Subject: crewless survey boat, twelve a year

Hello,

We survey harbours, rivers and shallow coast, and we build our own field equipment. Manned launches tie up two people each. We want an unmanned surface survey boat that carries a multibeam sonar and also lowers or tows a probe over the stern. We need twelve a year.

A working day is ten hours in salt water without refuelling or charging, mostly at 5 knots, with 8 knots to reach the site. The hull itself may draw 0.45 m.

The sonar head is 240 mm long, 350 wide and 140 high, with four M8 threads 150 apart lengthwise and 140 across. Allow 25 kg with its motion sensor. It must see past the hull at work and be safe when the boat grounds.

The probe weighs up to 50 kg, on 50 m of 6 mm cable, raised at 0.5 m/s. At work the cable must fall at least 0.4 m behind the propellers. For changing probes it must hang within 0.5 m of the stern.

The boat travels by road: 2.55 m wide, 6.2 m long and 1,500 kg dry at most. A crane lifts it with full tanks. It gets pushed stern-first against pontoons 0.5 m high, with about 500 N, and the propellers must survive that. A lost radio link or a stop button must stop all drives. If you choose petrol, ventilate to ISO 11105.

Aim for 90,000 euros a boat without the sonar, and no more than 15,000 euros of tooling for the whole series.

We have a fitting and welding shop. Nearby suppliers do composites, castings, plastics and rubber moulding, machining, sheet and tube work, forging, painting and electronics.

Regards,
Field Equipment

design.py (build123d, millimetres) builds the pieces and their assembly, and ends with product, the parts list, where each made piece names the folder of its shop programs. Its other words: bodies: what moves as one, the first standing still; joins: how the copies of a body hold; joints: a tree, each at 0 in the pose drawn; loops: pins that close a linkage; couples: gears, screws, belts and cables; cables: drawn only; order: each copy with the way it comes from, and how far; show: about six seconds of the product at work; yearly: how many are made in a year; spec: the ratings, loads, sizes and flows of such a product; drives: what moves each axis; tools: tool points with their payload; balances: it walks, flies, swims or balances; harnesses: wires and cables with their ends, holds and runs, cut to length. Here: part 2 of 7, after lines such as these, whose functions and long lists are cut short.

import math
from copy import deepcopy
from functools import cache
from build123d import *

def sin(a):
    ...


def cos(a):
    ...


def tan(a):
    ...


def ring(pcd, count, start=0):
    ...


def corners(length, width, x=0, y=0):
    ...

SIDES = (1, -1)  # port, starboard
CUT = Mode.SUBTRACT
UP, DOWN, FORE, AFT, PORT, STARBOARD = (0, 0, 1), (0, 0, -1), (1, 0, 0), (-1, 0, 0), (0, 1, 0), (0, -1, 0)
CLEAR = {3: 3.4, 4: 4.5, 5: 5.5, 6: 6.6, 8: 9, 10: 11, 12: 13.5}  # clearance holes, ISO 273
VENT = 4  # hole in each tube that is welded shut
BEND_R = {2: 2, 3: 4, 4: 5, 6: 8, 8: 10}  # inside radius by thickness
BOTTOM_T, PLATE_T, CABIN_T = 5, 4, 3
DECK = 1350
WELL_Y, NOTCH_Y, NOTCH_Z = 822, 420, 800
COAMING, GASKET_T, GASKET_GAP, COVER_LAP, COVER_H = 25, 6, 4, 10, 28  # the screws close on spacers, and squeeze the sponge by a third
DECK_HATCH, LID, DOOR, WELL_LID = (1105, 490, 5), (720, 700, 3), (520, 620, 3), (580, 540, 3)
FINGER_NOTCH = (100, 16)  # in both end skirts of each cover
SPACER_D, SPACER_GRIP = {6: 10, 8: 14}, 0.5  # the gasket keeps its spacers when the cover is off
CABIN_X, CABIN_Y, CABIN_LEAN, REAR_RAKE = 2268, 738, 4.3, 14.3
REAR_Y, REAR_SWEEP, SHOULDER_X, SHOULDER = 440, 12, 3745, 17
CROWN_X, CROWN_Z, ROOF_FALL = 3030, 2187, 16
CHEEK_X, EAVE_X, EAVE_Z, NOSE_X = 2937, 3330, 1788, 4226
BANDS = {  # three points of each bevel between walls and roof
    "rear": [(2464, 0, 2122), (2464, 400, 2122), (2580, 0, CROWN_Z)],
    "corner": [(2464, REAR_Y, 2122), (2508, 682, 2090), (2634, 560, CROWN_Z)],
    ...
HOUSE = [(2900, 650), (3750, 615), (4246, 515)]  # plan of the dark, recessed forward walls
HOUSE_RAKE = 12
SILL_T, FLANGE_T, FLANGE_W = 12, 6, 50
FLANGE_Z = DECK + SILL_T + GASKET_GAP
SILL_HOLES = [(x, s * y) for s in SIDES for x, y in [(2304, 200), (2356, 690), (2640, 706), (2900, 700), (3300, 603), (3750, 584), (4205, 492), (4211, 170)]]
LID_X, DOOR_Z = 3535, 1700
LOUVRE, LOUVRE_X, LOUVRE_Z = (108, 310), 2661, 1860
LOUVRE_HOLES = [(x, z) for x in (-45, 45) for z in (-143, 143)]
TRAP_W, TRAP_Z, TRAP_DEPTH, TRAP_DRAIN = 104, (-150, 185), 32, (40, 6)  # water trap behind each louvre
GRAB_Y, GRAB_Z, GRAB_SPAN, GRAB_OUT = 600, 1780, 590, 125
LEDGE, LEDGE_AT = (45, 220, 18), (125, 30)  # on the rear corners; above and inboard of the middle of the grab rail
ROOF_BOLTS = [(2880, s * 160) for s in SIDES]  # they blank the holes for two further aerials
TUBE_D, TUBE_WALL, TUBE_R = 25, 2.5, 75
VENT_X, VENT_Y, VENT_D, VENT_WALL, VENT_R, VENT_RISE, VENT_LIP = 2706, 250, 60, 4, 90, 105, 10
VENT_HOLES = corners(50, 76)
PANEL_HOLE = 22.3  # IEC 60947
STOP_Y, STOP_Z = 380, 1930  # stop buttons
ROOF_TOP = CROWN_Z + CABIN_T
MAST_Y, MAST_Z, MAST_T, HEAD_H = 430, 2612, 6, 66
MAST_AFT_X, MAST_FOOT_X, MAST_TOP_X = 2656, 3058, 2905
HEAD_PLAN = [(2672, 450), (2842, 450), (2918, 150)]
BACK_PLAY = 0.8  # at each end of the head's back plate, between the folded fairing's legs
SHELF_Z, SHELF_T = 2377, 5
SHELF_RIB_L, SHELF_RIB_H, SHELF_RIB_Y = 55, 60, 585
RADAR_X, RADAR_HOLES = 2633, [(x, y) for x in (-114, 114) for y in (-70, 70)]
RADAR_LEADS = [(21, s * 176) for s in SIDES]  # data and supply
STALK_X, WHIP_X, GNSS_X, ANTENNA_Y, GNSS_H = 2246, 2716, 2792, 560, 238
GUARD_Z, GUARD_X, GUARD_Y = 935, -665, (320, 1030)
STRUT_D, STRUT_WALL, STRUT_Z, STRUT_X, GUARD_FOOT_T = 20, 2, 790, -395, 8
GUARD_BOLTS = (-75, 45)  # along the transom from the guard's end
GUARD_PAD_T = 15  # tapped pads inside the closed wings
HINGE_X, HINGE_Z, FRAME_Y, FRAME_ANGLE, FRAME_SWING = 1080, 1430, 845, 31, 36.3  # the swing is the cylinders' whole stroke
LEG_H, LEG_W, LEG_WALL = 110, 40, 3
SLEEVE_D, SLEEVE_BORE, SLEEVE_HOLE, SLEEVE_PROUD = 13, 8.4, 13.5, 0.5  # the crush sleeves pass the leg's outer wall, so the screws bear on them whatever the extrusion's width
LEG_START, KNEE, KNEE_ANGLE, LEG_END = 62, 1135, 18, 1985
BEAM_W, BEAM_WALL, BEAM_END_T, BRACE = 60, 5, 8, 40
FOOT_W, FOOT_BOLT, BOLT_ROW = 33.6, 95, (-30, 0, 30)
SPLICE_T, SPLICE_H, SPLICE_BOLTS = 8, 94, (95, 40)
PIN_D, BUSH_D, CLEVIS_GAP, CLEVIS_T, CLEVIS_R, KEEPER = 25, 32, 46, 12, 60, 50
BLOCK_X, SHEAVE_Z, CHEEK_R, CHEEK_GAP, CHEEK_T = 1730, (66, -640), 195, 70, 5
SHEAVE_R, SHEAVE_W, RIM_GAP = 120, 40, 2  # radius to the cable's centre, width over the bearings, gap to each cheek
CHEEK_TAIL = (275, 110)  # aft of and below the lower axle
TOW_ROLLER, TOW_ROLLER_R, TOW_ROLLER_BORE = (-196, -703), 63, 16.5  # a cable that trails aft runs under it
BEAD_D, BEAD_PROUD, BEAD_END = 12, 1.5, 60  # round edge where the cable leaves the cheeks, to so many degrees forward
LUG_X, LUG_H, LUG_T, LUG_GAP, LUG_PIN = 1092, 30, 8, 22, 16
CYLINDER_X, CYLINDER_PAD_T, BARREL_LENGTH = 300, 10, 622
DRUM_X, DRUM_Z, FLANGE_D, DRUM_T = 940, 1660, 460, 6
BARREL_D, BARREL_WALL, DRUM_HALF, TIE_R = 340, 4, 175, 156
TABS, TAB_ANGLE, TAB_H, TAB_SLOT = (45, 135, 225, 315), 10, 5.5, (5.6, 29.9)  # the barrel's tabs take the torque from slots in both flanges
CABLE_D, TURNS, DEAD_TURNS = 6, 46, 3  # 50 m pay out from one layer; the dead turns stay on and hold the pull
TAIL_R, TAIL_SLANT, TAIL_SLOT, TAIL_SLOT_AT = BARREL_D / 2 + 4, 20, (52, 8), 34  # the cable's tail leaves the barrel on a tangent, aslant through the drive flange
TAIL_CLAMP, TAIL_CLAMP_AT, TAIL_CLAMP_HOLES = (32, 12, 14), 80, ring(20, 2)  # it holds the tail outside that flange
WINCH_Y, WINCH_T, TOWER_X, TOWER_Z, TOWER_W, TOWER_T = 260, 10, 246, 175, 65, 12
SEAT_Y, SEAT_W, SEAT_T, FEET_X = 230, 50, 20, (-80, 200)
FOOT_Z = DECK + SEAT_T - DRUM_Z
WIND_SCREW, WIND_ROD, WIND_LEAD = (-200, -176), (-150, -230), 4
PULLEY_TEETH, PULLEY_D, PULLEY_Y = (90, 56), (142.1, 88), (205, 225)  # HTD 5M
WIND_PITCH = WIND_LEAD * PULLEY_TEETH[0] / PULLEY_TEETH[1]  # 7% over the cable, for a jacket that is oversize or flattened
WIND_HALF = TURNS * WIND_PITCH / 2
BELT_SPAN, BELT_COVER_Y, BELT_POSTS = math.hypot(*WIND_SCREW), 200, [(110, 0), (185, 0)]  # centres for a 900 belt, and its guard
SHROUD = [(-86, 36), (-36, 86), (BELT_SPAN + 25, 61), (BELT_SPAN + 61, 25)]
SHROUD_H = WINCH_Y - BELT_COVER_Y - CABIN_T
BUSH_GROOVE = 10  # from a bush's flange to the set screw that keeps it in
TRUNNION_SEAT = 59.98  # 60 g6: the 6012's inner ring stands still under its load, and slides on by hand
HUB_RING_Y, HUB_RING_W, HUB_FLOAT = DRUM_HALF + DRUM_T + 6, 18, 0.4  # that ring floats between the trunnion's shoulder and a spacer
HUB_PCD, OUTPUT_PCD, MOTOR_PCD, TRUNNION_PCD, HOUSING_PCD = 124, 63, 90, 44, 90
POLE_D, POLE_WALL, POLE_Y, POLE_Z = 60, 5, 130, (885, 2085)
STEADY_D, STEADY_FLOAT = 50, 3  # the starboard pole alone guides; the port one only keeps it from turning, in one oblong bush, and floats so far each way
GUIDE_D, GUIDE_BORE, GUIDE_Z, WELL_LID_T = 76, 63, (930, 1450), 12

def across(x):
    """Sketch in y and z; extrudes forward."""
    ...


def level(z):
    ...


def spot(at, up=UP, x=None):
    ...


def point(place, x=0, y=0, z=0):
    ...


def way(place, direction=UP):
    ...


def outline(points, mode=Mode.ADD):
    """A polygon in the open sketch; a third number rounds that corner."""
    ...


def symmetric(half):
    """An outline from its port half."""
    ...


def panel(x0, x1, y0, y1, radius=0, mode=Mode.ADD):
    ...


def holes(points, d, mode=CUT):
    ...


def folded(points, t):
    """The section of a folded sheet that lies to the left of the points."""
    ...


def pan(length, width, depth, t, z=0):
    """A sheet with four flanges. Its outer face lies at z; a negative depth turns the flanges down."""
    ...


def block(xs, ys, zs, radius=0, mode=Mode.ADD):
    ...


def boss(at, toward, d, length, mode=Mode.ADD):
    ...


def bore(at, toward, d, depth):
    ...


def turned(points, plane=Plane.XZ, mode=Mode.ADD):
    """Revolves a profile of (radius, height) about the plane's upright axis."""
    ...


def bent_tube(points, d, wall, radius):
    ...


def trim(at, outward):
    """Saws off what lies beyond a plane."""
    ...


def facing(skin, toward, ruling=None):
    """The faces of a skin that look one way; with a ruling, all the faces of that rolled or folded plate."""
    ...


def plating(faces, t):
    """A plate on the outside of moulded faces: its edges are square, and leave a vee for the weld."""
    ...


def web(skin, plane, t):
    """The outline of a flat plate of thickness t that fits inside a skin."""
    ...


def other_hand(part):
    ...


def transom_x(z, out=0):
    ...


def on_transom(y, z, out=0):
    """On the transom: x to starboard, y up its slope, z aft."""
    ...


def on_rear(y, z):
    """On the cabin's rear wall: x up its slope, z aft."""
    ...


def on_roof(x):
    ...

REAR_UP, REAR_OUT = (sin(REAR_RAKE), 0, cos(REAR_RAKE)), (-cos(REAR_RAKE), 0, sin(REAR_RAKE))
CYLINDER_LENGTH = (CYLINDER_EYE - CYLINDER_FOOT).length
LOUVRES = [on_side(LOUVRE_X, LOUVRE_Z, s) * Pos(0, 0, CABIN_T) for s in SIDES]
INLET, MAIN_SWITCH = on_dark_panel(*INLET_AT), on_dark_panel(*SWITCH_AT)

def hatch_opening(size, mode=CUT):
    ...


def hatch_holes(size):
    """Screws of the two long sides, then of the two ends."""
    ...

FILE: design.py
def coaming(length, screws):
    with BuildPart() as bar:
        with BuildSketch(Plane.YZ):
            Rectangle(COAMING, COAMING)
        extrude(amount=length / 2, both=True)
        with Locations(*[(x, 0, COAMING / 2) for x in screws]):
            Hole(3, 18)
    return bar.part


def long_coaming(size):
    return coaming(size[0] - 2 * COVER_LAP, [x for x, y in hatch_holes(size)[:size[2]]])


def end_coaming(size):
    return coaming(size[1] - 2 * (COVER_LAP + COAMING), [0])


def hatch_gasket(size):
    with BuildPart() as gasket:
        with BuildSketch():
            RectangleRounded(size[0] - 2 * COVER_LAP, size[1] - 2 * COVER_LAP, 5)
            hatch_opening(size)
            holes(hatch_holes(size), SPACER_D[6] - SPACER_GRIP)
        extrude(amount=GASKET_T)
    return gasket.part


def hatch_cover(size):
    with BuildPart() as cover:
        pan(*size[:2], -COVER_H, CABIN_T, CABIN_T)
        with BuildSketch(Plane.YZ):
            with Locations((0, CABIN_T - COVER_H)):
                RectangleRounded(FINGER_NOTCH[0], 2 * FINGER_NOTCH[1], 8)
        extrude(amount=size[0], both=True, mode=CUT)
        with Locations(*hatch_holes(size)):
            Hole(CLEAR[6] / 2)
    return cover.part


def make_hatch_coaming():
    return long_coaming(DECK_HATCH)


def make_hatch_end_coaming():
    return end_coaming(DECK_HATCH)


def make_hatch_gasket():
    return hatch_gasket(DECK_HATCH)


def make_hatch_cover():
    return hatch_cover(DECK_HATCH)


def make_lid_coaming():
    return long_coaming(LID)


def make_lid_end_coaming():
    return end_coaming(LID)


def make_lid_gasket():
    return hatch_gasket(LID)


def make_lid_cover():
    return hatch_cover(LID)


def make_door_coaming():
    return long_coaming(DOOR)


def make_door_end_coaming():
    return end_coaming(DOOR)


def make_door_gasket():
    return hatch_gasket(DOOR)


def make_door_cover():
    return hatch_cover(DOOR)


def make_trunk_coaming():
    return long_coaming(WELL_LID)


def make_trunk_end_coaming():
    return end_coaming(WELL_LID)


def make_trunk_gasket():
    return hatch_gasket(WELL_LID)


# ---- Stern guards

def guard_path():
    half, end = (GUARD_Y[1] - GUARD_Y[0]) / 2, transom_x(GUARD_Z, BOTTOM_T + GUARD_FOOT_T / 2)
    return [(end, half, 0), (GUARD_X, half, 0), (GUARD_X, -half, 0), (end, -half, 0)]


def make_guard():
    with BuildPart() as guard:
        bent_tube(guard_path(), TUBE_D, TUBE_WALL, TUBE_R)
    return guard.part


def strut_path():
    foot, top = on_transom(0, STRUT_Z, BOTTOM_T + GUARD_FOOT_T), GUARD_Z - (TUBE_D + STRUT_D) / 2
    return [point(foot), point(foot, z=55), Vector(STRUT_X, 0, top), Vector(STRUT_X - 55, 0, top)]


def make_guard_strut():
    with BuildPart() as strut:
        bent_tube(strut_path(), STRUT_D, STRUT_WALL, 3 * STRUT_D)
    return strut.part


def tube_plug(d, wall):
    r = d / 2 - wall + 0.04
    with BuildPart() as plug:
        turned([(0, -12), (r - 1, -12), (r, -10), (r, 0), (d / 2, 0), (d / 2, 4, 3), (0, 4)])  # without its ribs
    return plug.part


def make_strut_plug():
    return tube_plug(STRUT_D, STRUT_WALL)


def make_guard_foot():
    with BuildPart() as foot:
        with BuildSketch():
            panel(-22, 22, -172, 65, 10)
            SlotOverall(TUBE_D + 2, TUBE_D + 0.3, rotation=90, mode=CUT)
            holes([(0, z) for z in GUARD_BOLTS], CLEAR[10])
        extrude(amount=GUARD_FOOT_T)
    return foot.part


def make_guard_pad():
    with BuildPart() as pad:
        with BuildSketch():
            panel(-30, 30, GUARD_BOLTS[0] - 18, GUARD_BOLTS[1] + 18, 10)
            holes([(0, z) for z in GUARD_BOLTS], 10)
        extrude(amount=GUARD_PAD_T)
    return pad.part


# ---- Cabin: a faceted hood over dark, recessed forward walls

SIDE_UP = (0, -sin(CABIN_LEAN), cos(CABIN_LEAN))
SKIRT_Z = DECK + 4


def band_normal(name):
    a, b, c = map(Vector, BANDS[name])
    n = (b - a).cross(c - a).normalized()
    return n if n.Z > 0 else -n


def recess(lift=0):
    """The room under the hood's eaves."""
    with BuildPart() as room:
        with BuildSketch(Plane.XZ):
            outline([(2 * CHEEK_X - EAVE_X, 2 * DECK - EAVE_Z + lift), (EAVE_X, EAVE_Z + lift, BEND_R[CABIN_T] + CABIN_T), (5000, EAVE_Z + lift), (5000, 2 * DECK - EAVE_Z)])
        extrude(amount=1000, both=True)
    return room.part


@cache
def hood_skin():
    fold = BEND_R[CABIN_T]
    with BuildPart() as skin:
        with BuildSketch(Plane.XZ):
            outline([(2000, SKIRT_Z), (4400, SKIRT_Z), (4400, CROWN_Z - (4400 - CROWN_X) * tan(ROOF_FALL)), (CROWN_X, CROWN_Z, fold), (2000, CROWN_Z)])
        extrude(amount=900, both=True)
        for s in SIDES:
            with BuildSketch(Plane((0, s * CABIN_Y, DECK), FORE, (0, s * SIDE_UP[1], SIDE_UP[2]))):
                outline([(1900, 0), (SHOULDER_X, 0, fold), (SHOULDER_X + 800, -s * 800 * tan(SHOULDER)), (SHOULDER_X + 800, -s * 2000), (1900, -s * 2000)])
            extrude(amount=1200, both=True, mode=Mode.INTERSECT)
        with BuildSketch(Plane((CABIN_X, 0, DECK), -Vector(REAR_OUT), REAR_UP)):
            outline(symmetric([(0, REAR_Y, fold), (500 * tan(REAR_SWEEP), REAR_Y + 500), (2500, REAR_Y + 500)]))
        extrude(amount=1500, both=True, mode=Mode.INTERSECT)
        for name, ((x, y, z), *_) in BANDS.items():
            n = band_normal(name)
            for s in SIDES if y else (1,):
                trim((x, s * y, z), (n.X, s * n.Y, n.Z))
        add(recess(), mode=CUT)
    return skin.part


@cache
def house_skin(grown=0):
    (x0, y0), (x1, y1), (x2, y2) = HOUSE
    with BuildPart() as skin:
        with BuildSketch(level(SKIRT_Z - grown)):
            outline(symmetric([(x0, y0 + grown), (x1, y1 + grown, BEND_R[CABIN_T] + grown), (2 * x2 - x1, 2 * y2 - y1 + grown)]))
        extrude(amount=600)
        trim((x2 + 1.2 * grown, 0, DECK), (cos(HOUSE_RAKE), 0, sin(HOUSE_RAKE)))
        add(recess(10), mode=Mode.INTERSECT)
        if not grown:
            trim((CHEEK_X + 16, 0, 0), AFT)
    return skin.part


def trap_drain(mode):
    with Locations((0, TRAP_Z[0] + TRAP_DRAIN[1] / 2)):
        SlotOverall(*TRAP_DRAIN, mode=mode)


def louvre_opening(place, t):
    with BuildSketch(Plane(place)) as opening:
        RectangleRounded(LOUVRE[0] - 36, LOUVRE[1] - 40, 10)
        holes(LOUVRE_HOLES, CLEAR[5], Mode.ADD)
        trap_drain(Mode.ADD)
    extrude(opening.sketch, amount=-t, mode=CUT)


def make_port_cabin_side():
    with BuildPart() as plate:
        plating(facing(hood_skin(), PORT, SIDE_UP), CABIN_T)
        louvre_opening(LOUVRES[0], CABIN_T)
    return plate.part


def make_starboard_cabin_side():
    return other_hand(make_port_cabin_side())


def make_cabin_rear():
    with BuildPart() as plate:
        plating(facing(hood_skin(), AFT, REAR_UP), CABIN_T)
        with BuildSketch(Plane(on_rear(0, DOOR_Z))):
            hatch_opening(DOOR, Mode.ADD)
        with BuildSketch(*[Plane(on_rear(s * STOP_Y, STOP_Z)) for s in SIDES]):
            Circle(PANEL_HOLE / 2)
        extrude(amount=-CABIN_T, mode=CUT)
    return plate.part


def make_cabin_roof():
    with BuildPart() as plate:
        bevels = facing(hood_skin(), band_normal("rear")) + facing(hood_skin(), band_normal("nose"))
        plating([f for f in facing(hood_skin(), UP, PORT) if f not in bevels], CABIN_T)
        with BuildSketch(Plane(on_roof(LID_X))):
            hatch_opening(LID, Mode.ADD)
        with BuildSketch(level(ROOF_TOP)):
            holes([(VENT_X, s * VENT_Y) for s in SIDES], VENT_D - 2 * VENT_WALL, Mode.ADD)
            holes([(VENT_X + x, s * VENT_Y + y) for s in SIDES for x, y in VENT_HOLES], CLEAR[5], Mode.ADD)
            holes(ROOF_BOLTS, CLEAR[10], Mode.ADD)
        extrude(amount=-CABIN_T, mode=CUT)
        for side in HANDS:
            transit_opening(f"{side} roof transit", CABIN_T, CLEAR[5])
    return plate.part


def band(name):
    with BuildPart() as plate:
        plating(facing(hood_skin(), band_normal(name)), CABIN_T)
    return plate.part


def make_rear_bevel():
    return band("rear")


def make_corner_bevel():
    return band("corner")


def make_aft_bevel():
    return band("aft")


def make_middle_bevel():
    return band("middle")


def make_fore_bevel():
    return band("fore")


def make_nose_bevel():
    return band("nose")


def make_soffit():
    eaves = hood_skin() - house_skin(CABIN_T + 0.1)
    with BuildPart() as plate:
        plating([f for f in facing(eaves, DOWN, PORT) if max(abs(v.Y) for v in f.vertices()) > HOUSE[0][1] + 20 and f.center().Z > SKIRT_Z + 20], CABIN_T)
    return plate.part


def dark_panel():
    with BuildPart() as plate:
        plating(facing(house_skin(), PORT, UP), CABIN_T)
    return plate.part


def make_port_dark_panel():
    with BuildPart() as plate:
        add(dark_panel())
        for place, d in ((INLET, 48.5), (MAIN_SWITCH, PANEL_HOLE)):
            with Locations(place):
                Hole(d / 2, 10)
    return plate.part


def make_starboard_dark_panel():
    return other_hand(dark_panel())


def make_cabin_front():
    with BuildPart() as plate:
        plating(facing(house_skin(), (cos(HOUSE_RAKE), 0, sin(HOUSE_RAKE))), CABIN_T)
    return plate.part


@cache
def cabin_plan(inset):
    with BuildSketch() as hood:
        web(hood_skin(), level(FLANGE_Z), FLANGE_T)
    with BuildSketch() as plan:
        web(house_skin(), level(FLANGE_Z), FLANGE_T)
        add(hood.sketch)
        panel(HOUSE[0][0], CHEEK_X + 30, 3 - HOUSE[0][1], HOUSE[0][1] - 3)
    if not inset:
        return plan.sketch
    (x0, y0), (x1, y1), (x2, y2) = HOUSE
    aft, side, step, nose = CABIN_X + 6 + inset, CABIN_Y - 2 - inset, CHEEK_X + 4 - inset, x2 - 5 - inset
    with BuildSketch() as inner:
        outline(symmetric([(aft, REAR_Y), (aft + (side - REAR_Y) * tan(REAR_SWEEP) + 3, side, 5), (step, side, 5), (step, y0 - 2 - inset, 5), (x1, y1 - inset), (nose, y2 - 0.8 * inset, 5)]))
    return inner.sketch


def cabin_ring(inset, t, hole):
    with BuildPart() as plate:
        with BuildSketch():
            add(cabin_plan(inset))
            add(cabin_plan(FLANGE_W), mode=CUT)
            holes(SILL_HOLES, hole)
        extrude(amount=t)
    return plate.part


def make_cabin_flange():
    return cabin_ring(0, FLANGE_T, CLEAR[8])


def make_cabin_gasket():
    return cabin_ring(6, GASKET_T, SPACER_D[8] - SPACER_GRIP)


def make_cabin_sill():
    return cabin_ring(6, SILL_T, 8)


def make_louvre():
    with BuildPart() as plate:
        with BuildSketch():
            RectangleRounded(*LOUVRE, 6)
            with Locations((0, 125)):
                SlotOverall(70, 16, mode=CUT)
            with Locations((0, -28)), GridLocations(0, 48, 1, 5):
                outline([(-34, -12), (0, 2), (34, -12), (34, -2), (0, 18), (-34, -2)], CUT)
            holes(LOUVRE_HOLES, CLEAR[5])
            trap_drain(CUT)
        extrude(amount=2)
    return plate.part


def make_trap_wall():
    """One side and half the floor of a box that is open only at the top: air climbs over, and spray runs back out by the drain slot."""
    (floor, top), half = TRAP_Z, TRAP_W / 2
    with BuildPart() as wall:
        with BuildSketch():
            folded([(half, top), (half, floor), (0, floor)], CABIN_T)
        extrude(amount=TRAP_DEPTH)
    return wall.part


def make_trap_back():
    half = TRAP_W / 2 + 2 * CABIN_T
    with BuildPart() as plate:
        with BuildSketch():
            panel(-half, half, TRAP_Z[0] - 2 * CABIN_T, TRAP_Z[1], 6)
            holes(LOUVRE_HOLES, CLEAR[5])
        extrude(amount=-CABIN_T)
    return plate.part


LEDGE_SECTION = [(-LEDGE[2] / 2, -LEDGE[0] / 2), (LEDGE[2] / 2, -LEDGE[0] / 2), (LEDGE[2] / 2, 3 - LEDGE[0] / 2), (3 - LEDGE[2] / 2, LEDGE[0] / 2), (-LEDGE[2] / 2, LEDGE[0] / 2)]


def make_rear_ledge():
    with BuildPart() as strip:
        with BuildSketch(Plane.ZX):
            outline(LEDGE_SECTION)
        extrude(amount=LEDGE[1] / 2, both=True)
    return strip.part


def grab_path():
    return [(-GRAB_SPAN / 2, 0, 0), (-GRAB_SPAN / 2, 0, GRAB_OUT), (GRAB_SPAN / 2, 0, GRAB_OUT), (GRAB_SPAN / 2, 0, 0)]


def make_grab_rail():
    with BuildPart() as rail:
        bent_tube(grab_path(), TUBE_D, TUBE_WALL, TUBE_R)
    return rail.part


def make_gooseneck():
    with BuildPart() as vent:
        with BuildLine(Plane.XZ):
            Line((0, 0), (0, VENT_RISE))
            JernArc((0, VENT_RISE), (0, 1), VENT_R, 180)
            Line((-2 * VENT_R, VENT_RISE), (-2 * VENT_R, VENT_RISE - VENT_LIP))
        with BuildSketch():
            Circle(VENT_D / 2)
            Circle(VENT_D / 2 - VENT_WALL, mode=CUT)
        sweep()
    return vent.part


def make_vent_flange():
    with BuildPart() as flange:
        with BuildSketch():
            Circle(55)
            holes([(0, 0)], VENT_D + 0.2)
            holes(VENT_HOLES, CLEAR[5])
        extrude(amount=5)
    return flange.part


# ---- Mast

MAST_FOOT = point(on_roof(MAST_FOOT_X), z=PLATE_T)
MAST_RAKE = math.degrees(math.atan2(MAST_FOOT.X - MAST_TOP_X, MAST_Z - MAST_FOOT.Z))
MAST_STAY = (MAST_Z - MAST_FOOT.Z) / cos(MAST_RAKE)


def make_mast_pad():
    with BuildPart() as pad:
        boss((0, 0, 0), UP, 48, PLATE_T)
    return pad.part


def make_mast_post():
    with BuildPart() as post:
        with BuildSketch():
            Circle(TUBE_D / 2)
            Circle(TUBE_D / 2 - TUBE_WALL, mode=CUT)
        extrude(amount=MAST_Z - ROOF_TOP - PLATE_T)
        bore((0, 0, 30), FORE, VENT, TUBE_D)
    return post.part


def make_mast_stay():
    with BuildPart() as stay:
        with BuildSketch(level(-20)):
            Circle(TUBE_D / 2)
            Circle(TUBE_D / 2 - TUBE_WALL, mode=CUT)
        extrude(amount=MAST_STAY + 40)
        trim((0, 0, 0), (-sin(MAST_RAKE + ROOF_FALL), 0, -cos(MAST_RAKE + ROOF_FALL)))
        trim((0, 0, MAST_STAY), (sin(MAST_RAKE), 0, cos(MAST_RAKE)))
        bore((0, 0, 35), AFT, VENT, TUBE_D)
    return stay.part


def make_mast_plate():
    with BuildPart() as plate:
        with BuildSketch():
            outline(symmetric([(STALK_X - 74, 40, 20), (MAST_AFT_X - 20, 60, 40), (MAST_AFT_X - 20, 456, 10), (MAST_TOP_X + 22, 456, 10)]))
            holes([(RADAR_X + x, y) for x, y in RADAR_HOLES if x > 0], 34)  # for the socket wrench
            holes([(STALK_X, 0)], CLEAR[8])
            holes([(RADAR_X + x, y) for x, y in RADAR_LEADS], 28)
            with Locations((2580, 0)):
                SlotOverall(80, 30, mode=CUT)
            taps_for("Dome camera", "Bow camera", "Side light", "Masthead light", "Stern light")
        extrude(amount=MAST_T)
    return plate.part


def make_mast_fairing():
    with BuildPart() as wall:
        with BuildSketch():
            folded(symmetric(HEAD_PLAN)[::-1], CABIN_T)
        extrude(amount=HEAD_H)
    return wall.part


def make_mast_back():
    x, y = HEAD_PLAN[0]
    with BuildPart() as wall:
        with BuildSketch(across(x)):
            panel(CABIN_T + BACK_PLAY - y, y - CABIN_T - BACK_PLAY, 0, HEAD_H)
        extrude(amount=CABIN_T)
    return wall.part


def make_radar_plate():
    with BuildPart() as plate:
        with BuildSketch():
            outline(symmetric([(RADAR_X - 150, 100, 30), (HEAD_PLAN[0][0], 130, 20), *HEAD_PLAN]))
            holes([(RADAR_X + x, y) for x, y in RADAR_HOLES], CLEAR[8])
        extrude(amount=MAST_T)
    return plate.part


def make_antenna_shelf():
    stay_x = MAST_TOP_X + (MAST_Z - SHELF_Z - SHELF_T / 2) * tan(MAST_RAKE)
    with BuildPart() as plate:
        with BuildSketch():
            outline(symmetric([(MAST_AFT_X, MAST_Y + 25, 5), (WHIP_X - 32, ANTENNA_Y + 35, 15), (GNSS_X + 35, ANTENNA_Y + 35, 15), (stay_x - 2, MAST_Y + 25, 5)]))
            holes([(MAST_AFT_X, s * MAST_Y) for s in SIDES], TUBE_D + 0.2)
            with Locations(*[(stay_x, s * MAST_Y) for s in SIDES]):
                SlotOverall(TUBE_D + 3.6, TUBE_D + 0.2, mode=CUT)
            panel(MAST_AFT_X - 50, stay_x - 60, 30 - MAST_Y, MAST_Y - 30, 30, CUT)
            holes([(x, s * ANTENNA_Y) for x in (WHIP_X, GNSS_X) for s in SIDES], CLEAR[8])
        extrude(amount=SHELF_T)
    return plate.part


def make_shelf_rib():
    """Under each wing of the shelf, beside the satellite antenna's post."""
    with BuildPart() as rib:
        with BuildSketch(Plane.XZ):
            outline([(-SHELF_RIB_L / 2, 0), (SHELF_RIB_L / 2, -SHELF_RIB_H, 3), (SHELF_RIB_L / 2, 0)])
        extrude(amount=SHELF_T / 2, both=True)
    return rib.part


# ---- A-frame

UPPER_LEG = round((LEG_END - KNEE) / cos(KNEE_ANGLE)) + 15
BEAM_X = LEG_END - BEAM_W / 2
BEAM_Y = FRAME_Y - (BEAM_X - KNEE) * tan(KNEE_ANGLE) - (LEG_W / 2 + BEAM_END_T) / cos(KNEE_ANGLE)
HEAD_BOLT = (BEAM_X - KNEE + (LEG_W / 2 + BEAM_END_T) * sin(KNEE_ANGLE)) / cos(KNEE_ANGLE)  # along the upper leg
BRACE_X, BRACE_TOP, BRACE_FOOT = LEG_END - BRACE / 2 - 5, (BEAM_Y - 50, -LEG_H / 2), (CHEEK_GAP / 2 + CHEEK_T, -715)
BRACE_LENGTH = math.dist(BRACE_TOP, BRACE_FOOT)
BRACE_ANGLE = math.degrees(math.asin((BRACE_TOP[0] - BRACE_FOOT[0]) / BRACE_LENGTH))
TAIL_ANGLE = math.degrees(math.atan2(*CHEEK_TAIL) - math.acos(CHEEK_R / math.hypot(*CHEEK_TAIL)))  # of the cheeks' lower edge


def box_section(w, h, wall):
    RectangleRounded(w, h, wall + 1)
    RectangleRounded(w - 2 * wall, h - 2 * wall, 1, mode=CUT)


def bolt_rows(xs, d):
    with BuildSketch(Plane.XZ) as rows:
        holes([(x, z) for x in xs for z in BOLT_ROW], d, Mode.ADD)
    extrude(rows.sketch, amount=LEG_W, both=True, mode=CUT)


def make_lower_leg():
    """From the knee toward the hinge."""
    with BuildPart() as leg:
        with BuildSketch(across(-20)):
            box_section(LEG_W, LEG_H, LEG_WALL)
        extrude(amount=KNEE - LEG_START + 20)
        trim((0, 0, 0), (-cos(KNEE_ANGLE / 2), -sin(KNEE_ANGLE / 2), 0))
        bolt_rows([SPLICE_BOLTS[0], KNEE - FOOT_BOLT], CLEAR[8])
    return leg.part


def make_upper_leg():
    with BuildPart() as leg:
        with BuildSketch(across(-UPPER_LEG)):
            box_section(LEG_W, LEG_H, LEG_WALL)
        extrude(amount=UPPER_LEG + 20)
        trim((0, 0, 0), (cos(KNEE_ANGLE / 2), -sin(KNEE_ANGLE / 2), 0))
        bolt_rows([-SPLICE_BOLTS[1], -HEAD_BOLT], CLEAR[8])
        for z in BOLT_ROW:
            bore((-HEAD_BOLT, LEG_W / 2, z), STARBOARD, SLEEVE_HOLE, LEG_WALL)
    return leg.part


def knee_splice(y):
    """A tapped fish plate inside the knee; y is its outboard face."""
    knee, run = -y * tan(KNEE_ANGLE / 2), SPLICE_BOLTS[1] + 30
    with BuildPart() as plate:
        with BuildSketch():
            folded([(SPLICE_BOLTS[0] + 25, y), (knee, y), (knee - run * cos(KNEE_ANGLE), y - run * sin(KNEE_ANGLE))], SPLICE_T)
        extrude(amount=SPLICE_H / 2, both=True)
        for leg, x in ((Pos(), SPLICE_BOLTS[0]), (Rot(0, 0, KNEE_ANGLE), -SPLICE_BOLTS[1])):
            with Locations(*[leg * spot((x, y, z), PORT) for z in BOLT_ROW]):
                Hole(4, 2 * SPLICE_T)
    return plate.part


def make_outer_splice():
    return knee_splice(LEG_W / 2 - LEG_WALL)


def make_inner_splice():
    return knee_splice(LEG_WALL + SPLICE_T + 0.12 - LEG_W / 2)


def make_leg_foot():
    tongue = LEG_H / 2 - LEG_WALL - 0.5
    with BuildPart() as foot:
        with BuildSketch():
            outline([(0, tongue), (-FOOT_BOLT - 45, tongue, 8), (-FOOT_BOLT - 45, -tongue, 8), (0, -tongue)])
            Circle(tongue)
            Circle(BUSH_D / 2, mode=CUT)
            holes([(-FOOT_BOLT, y) for y in BOLT_ROW], 8)
        extrude(amount=FOOT_W)
    return foot.part


def flanged_bush(bore_d, seat, length, flange_d, flange_t):
    """The flange stands on z = 0; the body is pressed in 0.08 tight, with a lead-in."""
    r, out = bore_d / 2, seat / 2 + 0.04
    with BuildPart() as bush:
        turned([(r, -length), (out - 0.6, -length), (out, 1.5 - length), (out, 0), (flange_d / 2, 0), (flange_d / 2, flange_t), (r + 0.5, flange_t), (r, flange_t - 0.5)])
    return bush.part


def kept_bush(bore_d, seat, length, flange_d, flange_t):
    """A flanged bush with a groove for the tip of a set screw."""
    add(flanged_bush(bore_d, seat, length, flange_d, flange_t))
    turned([(r, z - BUSH_GROOVE) for r, z in symmetric([(seat / 2 - 1, 3), (seat, 3)])], mode=CUT)


def make_hinge_bush():
    return flanged_bush(PIN_D + 0.3, BUSH_D, 16, 48, (CLEVIS_GAP - FOOT_W) / 2 - 0.3)


def make_clevis_lug():
    with BuildPart() as lug:
        with BuildSketch(Plane.XZ):
            panel(-CLEVIS_R, CLEVIS_R, DECK - HINGE_Z, 0)
            Circle(CLEVIS_R)
            holes([(0, 0)], PIN_D + 0.2)
            holes([(0, -KEEPER)], 8)
        extrude(amount=CLEVIS_T / 2, both=True)
    return lug.part


def make_hinge_pin():
    r, length = PIN_D / 2 - 0.05, CLEVIS_GAP + 2 * CLEVIS_T + 2
    with BuildPart() as pin:
        turned([(0, -length), (r - 1, -length), (r, 2 - length), (r, 0), (9.9, 0), (9.9, 9), (8.9, 10), (0, 10)])
    return pin.part


def make_pin_keeper():
    with BuildPart() as plate:
        with BuildSketch(Plane.XZ):
            Circle(27)
            panel(-13, 13, -KEEPER - 14, 0, 8)
            holes([(0, 0)], 20)
            holes([(0, -KEEPER)], CLEAR[8])
        extrude(amount=2.5, both=True)
    return plate.part


def make_head_beam():
    with BuildPart() as beam:
        with BuildSketch(Plane.XZ):
            box_section(BEAM_W, LEG_H, BEAM_WALL)
        extrude(amount=BEAM_Y + 20, both=True)
        for s in SIDES:
            trim((0, s * BEAM_Y, 0), (-sin(KNEE_ANGLE), s * cos(KNEE_ANGLE), 0))
        bore((0, BEAM_Y / 2, 0), DOWN, VENT, LEG_H)
    return beam.part


def make_beam_end():
    with BuildPart() as plate:
        with BuildSketch(Plane.XZ):
            RectangleRounded(BEAM_W + 3, LEG_H, 4)
            holes([(0, z) for z in BOLT_ROW], 8)
        extrude(amount=BEAM_END_T)
    return plate.part


def make_cheek():
    """About the line of the two axles."""
    top, low = SHEAVE_Z
    with BuildPart() as plate:
        with BuildSketch(Plane.XZ):
            with Locations((0, (top + low) / 2)):
                SlotCenterToCenter(top - low, 2 * CHEEK_R, rotation=90)
            outline([(0, low), (-CHEEK_R, -240), (-CHEEK_TAIL[0], low - CHEEK_TAIL[1], 10), (-CHEEK_R * sin(TAIL_ANGLE - 0.2), low - CHEEK_R * cos(TAIL_ANGLE - 0.2))])
            holes([(0, z) for z in SHEAVE_Z], PIN_D + 0.2)
            holes(GUARD_PINS, CLEAR[8])
        extrude(amount=CHEEK_T / 2, both=True)
    return plate.part


def round_sheave(k, wrap, out=0):
    """x and z in the block: so many degrees round a sheave, and so far outside the cable."""
    return -(SHEAVE_R + out) * sin(wrap), SHEAVE_Z[k] + (SHEAVE_R + out) * cos(wrap)


GUARD_PINS = [round_sheave(0, 45, 20), (-SHEAVE_R / 2, sum(SHEAVE_Z) / 2), TOW_ROLLER]  # a cable keeper, a stay and the tow roller's pin


def tapped_spacer(length):
    with BuildPart() as bar:
        Cylinder(8, length, align=(Align.CENTER, Align.CENTER, Align.MIN))
        bore((0, 0, 0), UP, 8, 20)
        bore((0, 0, length), DOWN, 8, 20)
    return bar.part


def make_cheek_spacer():
    return tapped_spacer(CHEEK_GAP)


def make_roller_pin():
    return tapped_spacer(CHEEK_GAP)


BEAD_R, BEAD_RUN, BEAD_TAIL = CHEEK_R + BEAD_D / 2, 210, 20


def bead_start():
    """x and z from the lower axle."""
    return -BEAD_R * sin(TAIL_ANGLE) - BEAD_RUN * cos(TAIL_ANGLE), BEAD_RUN * sin(TAIL_ANGLE) - BEAD_R * cos(TAIL_ANGLE)


def make_cheek_bead():
    with BuildPart() as bead:
        with BuildLine(Plane.XZ) as path:
            run = PolarLine(bead_start(), BEAD_RUN, -TAIL_ANGLE)
            bend = CenterArc((0, 0), BEAD_R, -90 - TAIL_ANGLE, TAIL_ANGLE + BEAD_END)
            PolarLine(bend @ 1, BEAD_TAIL, BEAD_END)
        with BuildSketch(Plane(run @ 0, z_dir=run % 0)):
            Circle(BEAD_D / 2)
        sweep(path=path.wire())
    return bead.part


def make_brace():
    with BuildPart() as brace:
        with BuildSketch(level(-50)):
            box_section(BRACE, BRACE, 3)
        extrude(amount=BRACE_LENGTH + 100)
        trim((0, 0, 0), (0, -cos(BRACE_ANGLE), -sin(BRACE_ANGLE)))
        trim((0, 0, BRACE_LENGTH), (0, -sin(BRACE_ANGLE), cos(BRACE_ANGLE)))
        bore((0, 0, 70), PORT, VENT, BRACE)
    return brace.part


def make_sheave():
    half, root, rim = SHEAVE_W / 2, SHEAVE_R - CABLE_D / 2, SHEAVE_R + 9
    face = CHEEK_GAP / 2 - RIM_GAP  # the cable can't get between rim and cheek
    side = [(20.5, half - 12), (23.46, half - 12), (23.46, half), (25, half + 2), (25, face), (rim - 1, face), (rim, face - 1), (rim, 23), (root, 3)]  # shut in between two 6005 bearings
    with BuildPart() as sheave:
        turned(symmetric(side))
    return sheave.part


def make_tow_roller():
    root, rim, face = TOW_ROLLER_R - CABLE_D / 2, TOW_ROLLER_R + 6, CHEEK_GAP / 2 - RIM_GAP
    with BuildPart() as roller:
        turned(symmetric([(TOW_ROLLER_BORE / 2, face + 1.7), (16, face + 1.7), (16, face), (rim - 1, face), (rim, face - 1), (rim, 23), (root, 3)]))
    return roller.part

def make_sheave_axle():
    r, grip = PIN_D / 2 - 0.01, CHEEK_GAP + 2 * CHEEK_T - 1
    with BuildPart() as axle:
        turned([(0, 10), (19, 10), (21, 8), (21, 0), (r, 0), (r, 1 - grip), (r - 1, -grip), (8, -grip), (8, -grip - 4), (10, -grip - 6), (10, -grip - 24), (8, -grip - 26), (0, -grip - 26)])
        for s in SIDES:
            block((-25, 25), (s * 18, s * 25), (0, 10), mode=CUT)  # flats for a 36 spanner
    return axle.part


def sleeve(bore_d, d, length):
    with BuildPart() as tube:
        turned([(bore_d / 2, 0), (d / 2, 0), (d / 2, length), (bore_d / 2, length)])
    return tube.part


def make_crush_sleeve():
    return sleeve(SLEEVE_BORE, SLEEVE_D, LEG_W - LEG_WALL + SLEEVE_PROUD)


def make_leg_plug():
    with BuildPart() as plug:
        block((-LEG_H / 2, LEG_H / 2), (-LEG_W / 2, LEG_W / 2), (0, 3), LEG_WALL + 1)
        with BuildSketch():
            RectangleRounded(LEG_H - 2 * LEG_WALL + 0.08, LEG_W - 2 * LEG_WALL + 0.08, 2)
            RectangleRounded(LEG_H - 4 * LEG_WALL, LEG_W - 4 * LEG_WALL, 2, mode=CUT)
        extrude(amount=-14)
    return plug.part


def make_axle_spacer():
    return sleeve(PIN_D + 0.2, 31, (CHEEK_GAP - SHEAVE_W) / 2)


def make_bearing_spacer():
    return sleeve(PIN_D + 0.2, 31, SHEAVE_W - 24)


def make_cylinder_lug():
    with BuildPart() as lug:
        with BuildSketch(Plane.XZ):
            outline([(-36, -LUG_H), (36, -LUG_H), (0, 58, 22)])
            holes([(0, 0)], LUG_PIN + 0.2)
        extrude(amount=LUG_T / 2, both=True)
    return lug.part


def make_cylinder_pad():
    with BuildPart() as pad:
        with BuildSketch():
            panel(-140, 50, WELL_Y - FRAME_Y, 45, 8)
        extrude(amount=CYLINDER_PAD_T)
    return pad.part


LUG_GRIP = LUG_GAP + 2 * LUG_T + 0.8


def make_cylinder_pin():
    r, groove = LUG_PIN / 2 - 0.04, LUG_GRIP + 1.35  # for a DIN 6799 clip, size 12
    with BuildPart() as pin:
        turned([(0, 5), (11, 5), (12, 4), (12, 0), (r, 0), (r, -LUG_GRIP), (6, -LUG_GRIP), (6, -groove), (r, -groove), (r, -groove - 3), (r - 1, -groove - 4), (0, -groove - 4)])
    return pin.part


CYLINDER_PORTS, VALVE_PORTS, SENSOR_PORT = (62, BARREL_LENGTH - 40), (96, 116), 70


def make_cylinder_barrel():
    with BuildPart() as barrel:
        turned([(0, 14), (10, 14), (10, 38), (25, 42), (25, BARREL_LENGTH - 2), (23, BARREL_LENGTH), (12.55, BARREL_LENGTH), (12.55, 60), (0, 60)])
        boss((0, -10.5, 0), PORT, 40, 21)
        bore((0, -11, 0), PORT, LUG_PIN, 22)
        boss((20, 0, SENSOR_PORT), FORE, 16, 12)  # stroke sensor's lead
        for z in CYLINDER_PORTS:
            block((-48, -20), (-12, 12), (z - 12, z + 12), 4)  # G1/4 elbow
        block((15, 44), (-14, 14), (VALVE_PORTS[0] - 12, VALVE_PORTS[1] + 12), 3)  # load-holding valve
    return barrel.part


def make_cylinder_rod():
    with BuildPart() as rod:
        turned([(0, -14), (10, -14), (10, -30), (16, -32), (16, -62), (12.5, -62), (12.5, 60 - CYLINDER_LENGTH), (0, 60 - CYLINDER_LENGTH)])
        boss((0, -10.5, 0), PORT, 44, 21)
        bore((0, -11, 0), PORT, LUG_PIN, 22)
    return rod.part


# ---- Winch

FRONT_Z, WINCH_RAIL = (FOOT_Z + 60, -40, TOWER_Z - 50), (-125, -72)
TOP_X = (TOWER_X - 60, TOWER_X - 25)
FRAME_HOLES = [*[(x + dx, FOOT_Z + 10) for x in FEET_X for dx in (-15, 15)], *[(TOWER_X - TOWER_T / 2 - 6, z) for z in FRONT_Z], *[(x, TOWER_Z - TOWER_T / 2 - 6) for x in TOP_X]]
SLIP_STAY, COIL_END = (0, -68), WIND_HALF + DEAD_TURNS * WIND_PITCH


def along_belt(points):
    """x and z of points that are given along and across the belt."""
    u, v = (c / BELT_SPAN for c in WIND_SCREW)
    return [(a * u - b * v, a * v + b * u, *radius) for a, b, *radius in points]


def belt_outline():
    return symmetric([(*p, BEND_R[CABIN_T] + CABIN_T) for p in SHROUD])


def winch_side(guarded=False):
    base = FOOT_Z - SEAT_T + 3
    outline([(-185, base, 5), (TOWER_X, base, 3), (TOWER_X, TOWER_Z, 3), (85, TOWER_Z, 3), (85, 65, 10), (-62, 65, 40), (-90, -75, 20), (-165, -75, 20), (-232, -150, 20), (-232, -215, 20)])
    panel(134, 199, WINCH_RAIL[1], 122, 5, CUT)
    panel(134, 199, -238, WINCH_RAIL[0], 5, CUT)
    panel(-120, 76, -238, WINCH_RAIL[0], 5, CUT)
    if guarded:
        outline(along_belt(belt_outline())[::-1])
        holes(along_belt(BELT_POSTS), CLEAR[8])
    holes([*FRAME_HOLES, WIND_ROD], CLEAR[6])
    holes([WIND_SCREW], 16)


def make_port_winch_side():
    with BuildPart() as plate:
        with BuildSketch(Plane.XZ):
            winch_side(guarded=True)
            holes([(0, 0)], 26)
            holes(ring(TRUNNION_PCD, 6), CLEAR[6])
        extrude(amount=WINCH_T)
    return plate.part


def make_starboard_winch_side():
    with BuildPart() as plate:
        with BuildSketch(Plane.XZ):
            winch_side()
            holes([(0, 0)], 66.2)
            holes(ring(HOUSING_PCD, 4, 45), 6)
            holes([SLIP_STAY], CLEAR[6])
        extrude(amount=WINCH_T)
    return plate.part


def end_taps(points):
    """M6 holes in both ends of a member that stands between the winch's sides."""
    for s in SIDES:
        for x, z in points:
            bore((x, s * WINCH_Y, z), (0, -s, 0), 6, 16)


def make_winch_seat():
    with BuildPart() as bar:
        block((FEET_X[0] - 40, FEET_X[1] + 40), (-SEAT_W / 2, SEAT_W / 2), (0, SEAT_T))
        with Locations(*[(x, 0, SEAT_T) for x in FEET_X]):
            Hole(6)
    return bar.part


def make_winch_foot():
    with BuildPart() as bar:
        Box(SEAT_W, 2 * WINCH_Y, SEAT_T)
        with Locations(*[(0, s * SEAT_Y) for s in SIDES]):
            Hole(CLEAR[12] / 2)
        end_taps([(-15, 0), (15, 0)])
    return bar.part


def make_winch_front():
    with BuildPart() as plate:
        with BuildSketch(Plane.YZ):
            panel(-WINCH_Y, WINCH_Y, FOOT_Z + 2, TOWER_Z - TOWER_T - 6)
            for low, high in ((FOOT_Z + 52, WINCH_RAIL[0]), (WINCH_RAIL[1], TOWER_Z - 60)):
                panel(50 - WINCH_Y, WINCH_Y - 50, low, high, 10, CUT)
        extrude(amount=TOWER_T / 2, both=True)
        end_taps([(0, z) for z in FRONT_Z])
    return plate.part


def make_winch_top():
    with BuildPart() as bar:
        block((TOWER_X - 6 - TOWER_W, TOWER_X - 6), (-WINCH_Y, WINCH_Y), (-TOWER_T / 2, TOWER_T / 2))
        end_taps([(x, 0) for x in TOP_X])
    return bar.part


def drum_flange(centre, pcd, count, cable_tail=False):
    with BuildPart() as plate:
        with BuildSketch():
            Circle(FLANGE_D / 2)
            holes([(0, 0)], centre)
            holes(ring(pcd, count), CLEAR[6])
            holes(ring(2 * TIE_R, 8, 22.5), CLEAR[8])
            if cable_tail:
                with Locations((TAIL_R, TAIL_SLOT_AT)):
                    SlotOverall(*TAIL_SLOT, rotation=90, mode=CUT)
                with Locations((TAIL_R, TAIL_CLAMP_AT)):
                    holes(TAIL_CLAMP_HOLES, 4)
            with PolarLocations((BARREL_D - BARREL_WALL) / 2 - 0.3, len(TABS), TABS[0]):
                RectangleRounded(*TAB_SLOT, 0.5, mode=CUT)
        extrude(amount=DRUM_T)
    return plate.part


def make_drive_flange():
    return drum_flange(40.4, OUTPUT_PCD, 6, cable_tail=True)


def make_tail_clamp():
    length, width, height = TAIL_CLAMP
    with BuildPart() as clamp:  # its two halves and their liner as one
        block((-length / 2, length / 2), (-width / 2, width / 2), (0, height), 2)
        bore((0, -width / 2, height / 2), PORT, CABLE_D, width)
        for x, y in TAIL_CLAMP_HOLES:
            bore((x, y, 0), UP, CLEAR[4], height)
    return clamp.part


def make_idle_flange():
    return drum_flange(100.5, HUB_PCD, 4)


def make_drum_barrel():
    r = BARREL_D / 2
    with BuildPart() as barrel:
        add(sleeve(BARREL_D - 2 * BARREL_WALL, BARREL_D, 2 * DRUM_HALF))
        for angle in TABS:
            with BuildSketch(Plane.XZ.rotated((0, 0, angle - TAB_ANGLE / 2))):
                panel(r - BARREL_WALL, r, -TAB_H, 0)
                panel(r - BARREL_WALL, r, 2 * DRUM_HALF, 2 * DRUM_HALF + TAB_H)
            revolve(axis=Axis.Z, revolution_arc=TAB_ANGLE)
    return barrel.part


def make_tie_bar():
    with BuildPart() as bar:
        Cylinder(8, 2 * DRUM_HALF)
        for s in SIDES:
            bore((0, 0, s * DRUM_HALF), (0, 0, -s), 8, 20)
    return bar.part


def make_wound_cable():
    r = BARREL_D / 2
    with BuildPart() as coil:  # its turns as one sleeve
        turned([(r, -COIL_END), (r + CABLE_D, -COIL_END, 2.5), (r + CABLE_D, WIND_HALF, 2.5), (r, WIND_HALF)])
    return coil.part


def make_drum_hub():
    with BuildPart() as hub:
        turned([(42.5, -6), (49.5, -6), (50, -5.5), (50, 0), (74, 0), (74, 24), (48.3, 24), (47.485, 23.2), (47.485, 6), (42.5, 6)])  # seat for a 6012 bearing
        with Locations(*[(x, y, 24) for x, y in ring(HUB_PCD, 8)]):
            Hole(3)
    return hub.part


MOTOR_Y = 150


def make_trunnion():
    """Holds the gear motor still inside the drum; its lead comes out through the bore."""
    length, seat = WINCH_Y - MOTOR_Y, TRUNNION_SEAT / 2
    with BuildPart() as tube:
        turned([(13, 0), (54, 0), (54, 12), (34, 12), (34, 37), (seat, 37), (seat, 54), (29.7, 56), (29.7, length - 1), (28.7, length), (13, length)])
        with Locations(*[(x, y, 12) for x, y in ring(MOTOR_PCD, 4)]):
            Hole(CLEAR[6] / 2)
        for x, y in ring(TRUNNION_PCD, 6):
            bore((x, y, length), DOWN, 6, 20)
    return tube.part


def make_trunnion_spacer():
    return sleeve(60.2, 68, WINCH_Y - HUB_RING_Y - HUB_RING_W - HUB_FLOAT)


def make_winch_motor():
    length = MOTOR_Y + DRUM_HALF - 15
    with BuildPart() as motor:
        turned([(0, 3), (12.9, 3), (12.9, 0), (55, 0), (55, -60), (52, -60), (52, -190), (58, -190), (58, -length), (30.05, -length), (30.05, 30 - length), (0, 30 - length)])
        for x, y in ring(MOTOR_PCD, 4):
            bore((x, y, 0), DOWN, 6, 12)
    return motor.part


def make_winch_output():
    with BuildPart() as flange:  # ISO 9409-1-63
        turned([(20, 0), (40, 0), (40, 14.8), (30, 14.8), (30, 44.8), (0, 44.8), (0, 7), (20, 7)])
        for x, y in ring(OUTPUT_PCD, 6):
            bore((x, y, 0), UP, 6, 12)
    return flange.part


def make_stub_axle():
    with BuildPart() as axle:
        turned([(0, -11), (19.2, -11), (19.98, -10.2), (19.98, 0), (39.5, 0), (39.5, 10), (15, 10), (15, 74), (12.505, 74), (12.505, 89), (12.3, 90), (12.3, 122), (11.3, 123), (0, 123)])
        with Locations(*[(x, y, 10) for x, y in ring(OUTPUT_PCD, 6)]):
            Hole(CLEAR[6] / 2)
    return axle.part


def make_bearing_housing():
    with BuildPart() as housing:
        turned([(22.5, 8), (52, 8), (53, 7), (53, 0), (33, 0), (33, -16), (32, -17), (26.8, -17), (25.99, -16.2), (25.99, 0), (22.5, 0)])  # seat for a 6205 bearing
        with Locations(*[(x, y, 8) for x, y in ring(HOUSING_PCD, 4, 45)]):
            Hole(CLEAR[6] / 2)
    return housing.part


def make_slip_ring_rotor():
    with BuildPart() as rotor:
        add(sleeve(30, 50, 46))
        bore((-25, 0, 5), FORE, 6, 12)
    return rotor.part


def make_slip_ring_stator():
    with BuildPart() as stator:
        turned([(25.1, 10), (42, 10), (42, 46), (25.1, 46)])
        block((-9, 9), (SLIP_STAY[1] - 9, -35), (40, 46), 3)
        boss((*SLIP_STAY, 46), UP, 16, 15)
        bore((*SLIP_STAY, 61), DOWN, 6, 14)
    return stator.part


def make_drum_pulley():
    with BuildPart() as pulley:
        turned([(43.5, 0), (PULLEY_D[0] / 2, 0), (PULLEY_D[0] / 2, 20), (43.5, 20)])
        with Locations(*[(x, y, 20) for x, y in ring(HUB_PCD, 4, 45)]):
            Hole(CLEAR[6] / 2)
    return pulley.part


def make_screw_pulley():
    r = PULLEY_D[1] / 2
    with BuildPart() as pulley:
        turned([(6, 0), (r + 4, 0), (r + 4, 1.5), (r, 1.5), (r, 18.5), (r + 4, 18.5), (r + 4, 20), (15, 20), (15, 34), (6, 34)])
        bore((-15, 0, 27), FORE, 6, 12)
    return pulley.part


def make_wind_belt():
    reach, heading = math.hypot(*WIND_SCREW), math.degrees(math.atan2(WIND_SCREW[1], WIND_SCREW[0]))
    wrap = math.degrees(math.acos((PULLEY_D[0] - PULLEY_D[1]) / 2 / reach))
    with BuildPart() as belt:
        for grown, mode in ((3, Mode.ADD), (0, CUT)):
            wheels = [((0, 0), PULLEY_D[0] / 2 + grown), (WIND_SCREW, PULLEY_D[1] / 2 + grown)]
            big, small = ([(x + r * cos(heading + a), z + r * sin(heading + a)) for a in (wrap, far, -wrap)] for ((x, z), r), far in zip(wheels, (180, 0)))
            with BuildSketch(Plane.XZ):
                with BuildLine():
                    ThreePointArc(*big)
                    ThreePointArc(*small)
                    Line(big[0], small[0])
                    Line(big[2], small[2])
                make_face()
            extrude(amount=7.5, both=True, mode=mode)
    return belt.part


def make_belt_cover():
    with BuildPart() as plate:
        with BuildSketch():
            outline(belt_outline())
            holes([(0, 0)], 154)
            holes([(BELT_SPAN, 0)], 106)
            holes(BELT_POSTS, CLEAR[8])
        extrude(amount=CABIN_T)
    return plate.part


def make_belt_shroud():
    with BuildPart() as wall:
        with BuildSketch():
            folded([(SHROUD[-1][0], 0), *SHROUD[::-1], (SHROUD[0][0], 0)], CABIN_T)
        extrude(amount=SHROUD_H)
        bore((BELT_SPAN + 5, 0, SHROUD_H / 2), (1, 1, 0), 10, 80)  # for the key of the pulley's set screw; in the lower half, a drain
    return wall.part


def make_belt_post():
    return tapped_spacer(SHROUD_H)


def make_wind_screw():
    shoulder, end = WINCH_Y - 3.4, WINCH_Y + WINCH_T
    with BuildPart() as screw:
        turned([(0, -end), (4.96, -end), (4.96, -shoulder), (8, -shoulder), (8, PULLEY_Y[0]), (6, PULLEY_Y[0]), (6, shoulder), (4.96, shoulder), (4.96, end), (0, end)])
        block((-8, -5), (-8, 8), (PULLEY_Y[0] + 20, PULLEY_Y[0] + 34), mode=CUT)  # flat for the set screw
    return screw.part


def flange_nut(d, body, flange, pcd, length):
    with BuildPart() as nut:
        turned([(d / 2 + 0.05, 8), (flange / 2, 8), (flange / 2, 0), (body / 2 - 0.05, 0), (body / 2 - 0.05, -length), (d / 2 + 0.05, -length)])
        with Locations(*[(x, y, 8) for x, y in ring(pcd, 2)]):
            Hole(CLEAR[5] / 2)
    return nut.part


def make_wind_nut():
    return flange_nut(16, 24, 46, 36, 24)


WIND_OFFSET = (WIND_ROD[0] - WIND_SCREW[0], WIND_ROD[1] - WIND_SCREW[1])
CARRIAGE_W, CARRIAGE_TOP, CARRIAGE_SEAT = 50, 38, 22
FINGER_X, FINGER_Y, FINGER_D, FINGER_H = -32, 14.5, 17, 300  # the rollers stand 15 from the wound layer: two riding turns pass
FINGER_LEAN = Rot(0, 0, -9)  # toward the drum, so that the cable stays between them with the frame up
FINGER_SEAT, FINGER_DEPTH, ROLLER_D, ROLLER_WALL = 16, 24, 22, 2.3
CARRIAGE = [*[(*tuple(point(FINGER_LEAN, x, y))[:2], r) for x, y, r in [(FINGER_X - 14, -14, 8), (FINGER_X - 14, CARRIAGE_TOP, 4), (26, CARRIAGE_TOP, 4)]],
            *[(WIND_OFFSET[0] + x, WIND_OFFSET[1] + y, 8) for x, y in [(17, 8), (17, -17), (-12, -17)]]]


def make_wind_carriage():
    with BuildPart() as carriage:
        with BuildSketch():
            outline(CARRIAGE)
            holes([(0, 0)], 24)
            holes([WIND_OFFSET], CARRIAGE_SEAT)
        extrude(amount=CARRIAGE_W)
        for s in SIDES:
            bore((s * 18, 0, 0), UP, 5, 16)
            bore(point(FINGER_LEAN, FINGER_X, CARRIAGE_TOP, CARRIAGE_W / 2 + s * FINGER_Y), way(FINGER_LEAN, STARBOARD), FINGER_SEAT, FINGER_DEPTH + 2)
        for z in (BUSH_GROOVE, CARRIAGE_W - BUSH_GROOVE):
            bore((*WIND_OFFSET, z), STARBOARD, 5, 20)
    return carriage.part


def make_carriage_bush():
    with BuildPart() as bush:
        kept_bush(16.3, CARRIAGE_SEAT, 20, 28, 2)
    return bush.part


def make_screw_bush():
    return flanged_bush(10.2, 16, WINCH_T, 22, 3)


def make_guide_rod():
    with BuildPart() as bar:
        Cylinder(8, 2 * WINCH_Y)
        for s in SIDES:
            bore((0, 0, s * WINCH_Y), (0, 0, -s), 6, 16)
    return bar.part


def make_wind_finger():
    r, seat = FINGER_D / 2, FINGER_SEAT / 2 + 0.02
    with BuildPart() as pin:
        turned([(0, -FINGER_DEPTH), (seat - 0.5, -FINGER_DEPTH), (seat, 1.5 - FINGER_DEPTH), (seat, 0), (r, 0), (r, FINGER_H - 0.5), (r - 0.5, FINGER_H), (0, FINGER_H)])
        bore((0, 0, FINGER_H), DOWN, 10, 24)
    return pin.part


def make_wind_roller():
    return sleeve(ROLLER_D - 2 * ROLLER_WALL, ROLLER_D, FINGER_H - 0.8)


def make_termination():
    with BuildPart() as socket:
        turned([(0, 0), (4, 0), (14, -30), (14, -56), (0, -56)])
        boss((0, -5, -62), PORT, 28, 10)
        bore((0, -5, -65), PORT, 12, 10)
    return socket.part


# ---- Sonar lift

JACK_HOLES, SONAR_HOLES = corners(90, 70), corners(150, 140)
POLE_SEAT, POLE_FLANGE, WIPER = 66, 9, (70, 5)


def make_trunk_cover():
    with BuildPart() as plate:
        with BuildSketch():
            RectangleRounded(WELL_LID[0] - 10, WELL_LID[1] - 10, 10)
            holes(hatch_holes(WELL_LID), CLEAR[6])
            holes(ring(2 * POLE_Y, 2, 90), GUIDE_D + 0.3)
            holes(JACK_HOLES, 8)
        extrude(amount=WELL_LID_T)
    return plate.part


def make_pole_guide():
    length, r, seat = GUIDE_Z[1] - GUIDE_Z[0], GUIDE_D / 2, POLE_SEAT / 2
    with BuildPart() as tube:
        turned([(seat + 0.6, 0), (r, 0), (r, length), (seat + 0.6, length), (seat, length - 0.6), (seat, length - 32), (GUIDE_BORE / 2, length - 32), (GUIDE_BORE / 2, 32), (seat, 32), (seat, 0.6)])
        for z in (BUSH_GROOVE, length - BUSH_GROOVE):
            bore((0, 0, z), FORE, 5, r)
    return tube.part


def make_pole_bush():
    with BuildPart() as bush:
        kept_bush(POLE_D + 0.3, POLE_SEAT, 30, GUIDE_D - 2, POLE_FLANGE)
        bore((0, 0, POLE_FLANGE), DOWN, *WIPER)
    return bush.part


def make_pole_wiper():
    r, out = POLE_D / 2, WIPER[0] / 2 + 0.2
    with BuildPart() as wiper:
        turned([(r + 1.5, 0), (out, 0), (out, WIPER[1]), (r - 0.5, WIPER[1]), (r - 0.5, WIPER[1] - 1)])
    return wiper.part


def make_steady_bush():
    with BuildPart() as bush:
        add(flanged_bush(STEADY_D - 2, POLE_SEAT, 30, GUIDE_D - 2, POLE_FLANGE))
        with BuildSketch():
            SlotOverall(STEADY_D + 0.3 + 2 * STEADY_FLOAT, STEADY_D + 0.3, rotation=90)
        extrude(amount=30, both=True, mode=CUT)
        bore((0, 0, -BUSH_GROOVE), FORE, CLEAR[5], POLE_SEAT)  # the set screw keeps the slot pointing at the other pole
    return bush.part


def make_steady_collar():
    """Holds the seal, and stands 4 clear of the pole all round."""
    with BuildPart() as collar:
        kept_bush(STEADY_D + 8, POLE_SEAT, 30, GUIDE_D - 2, POLE_FLANGE)
        bore((0, 0, POLE_FLANGE), DOWN, *WIPER)
    return collar.part
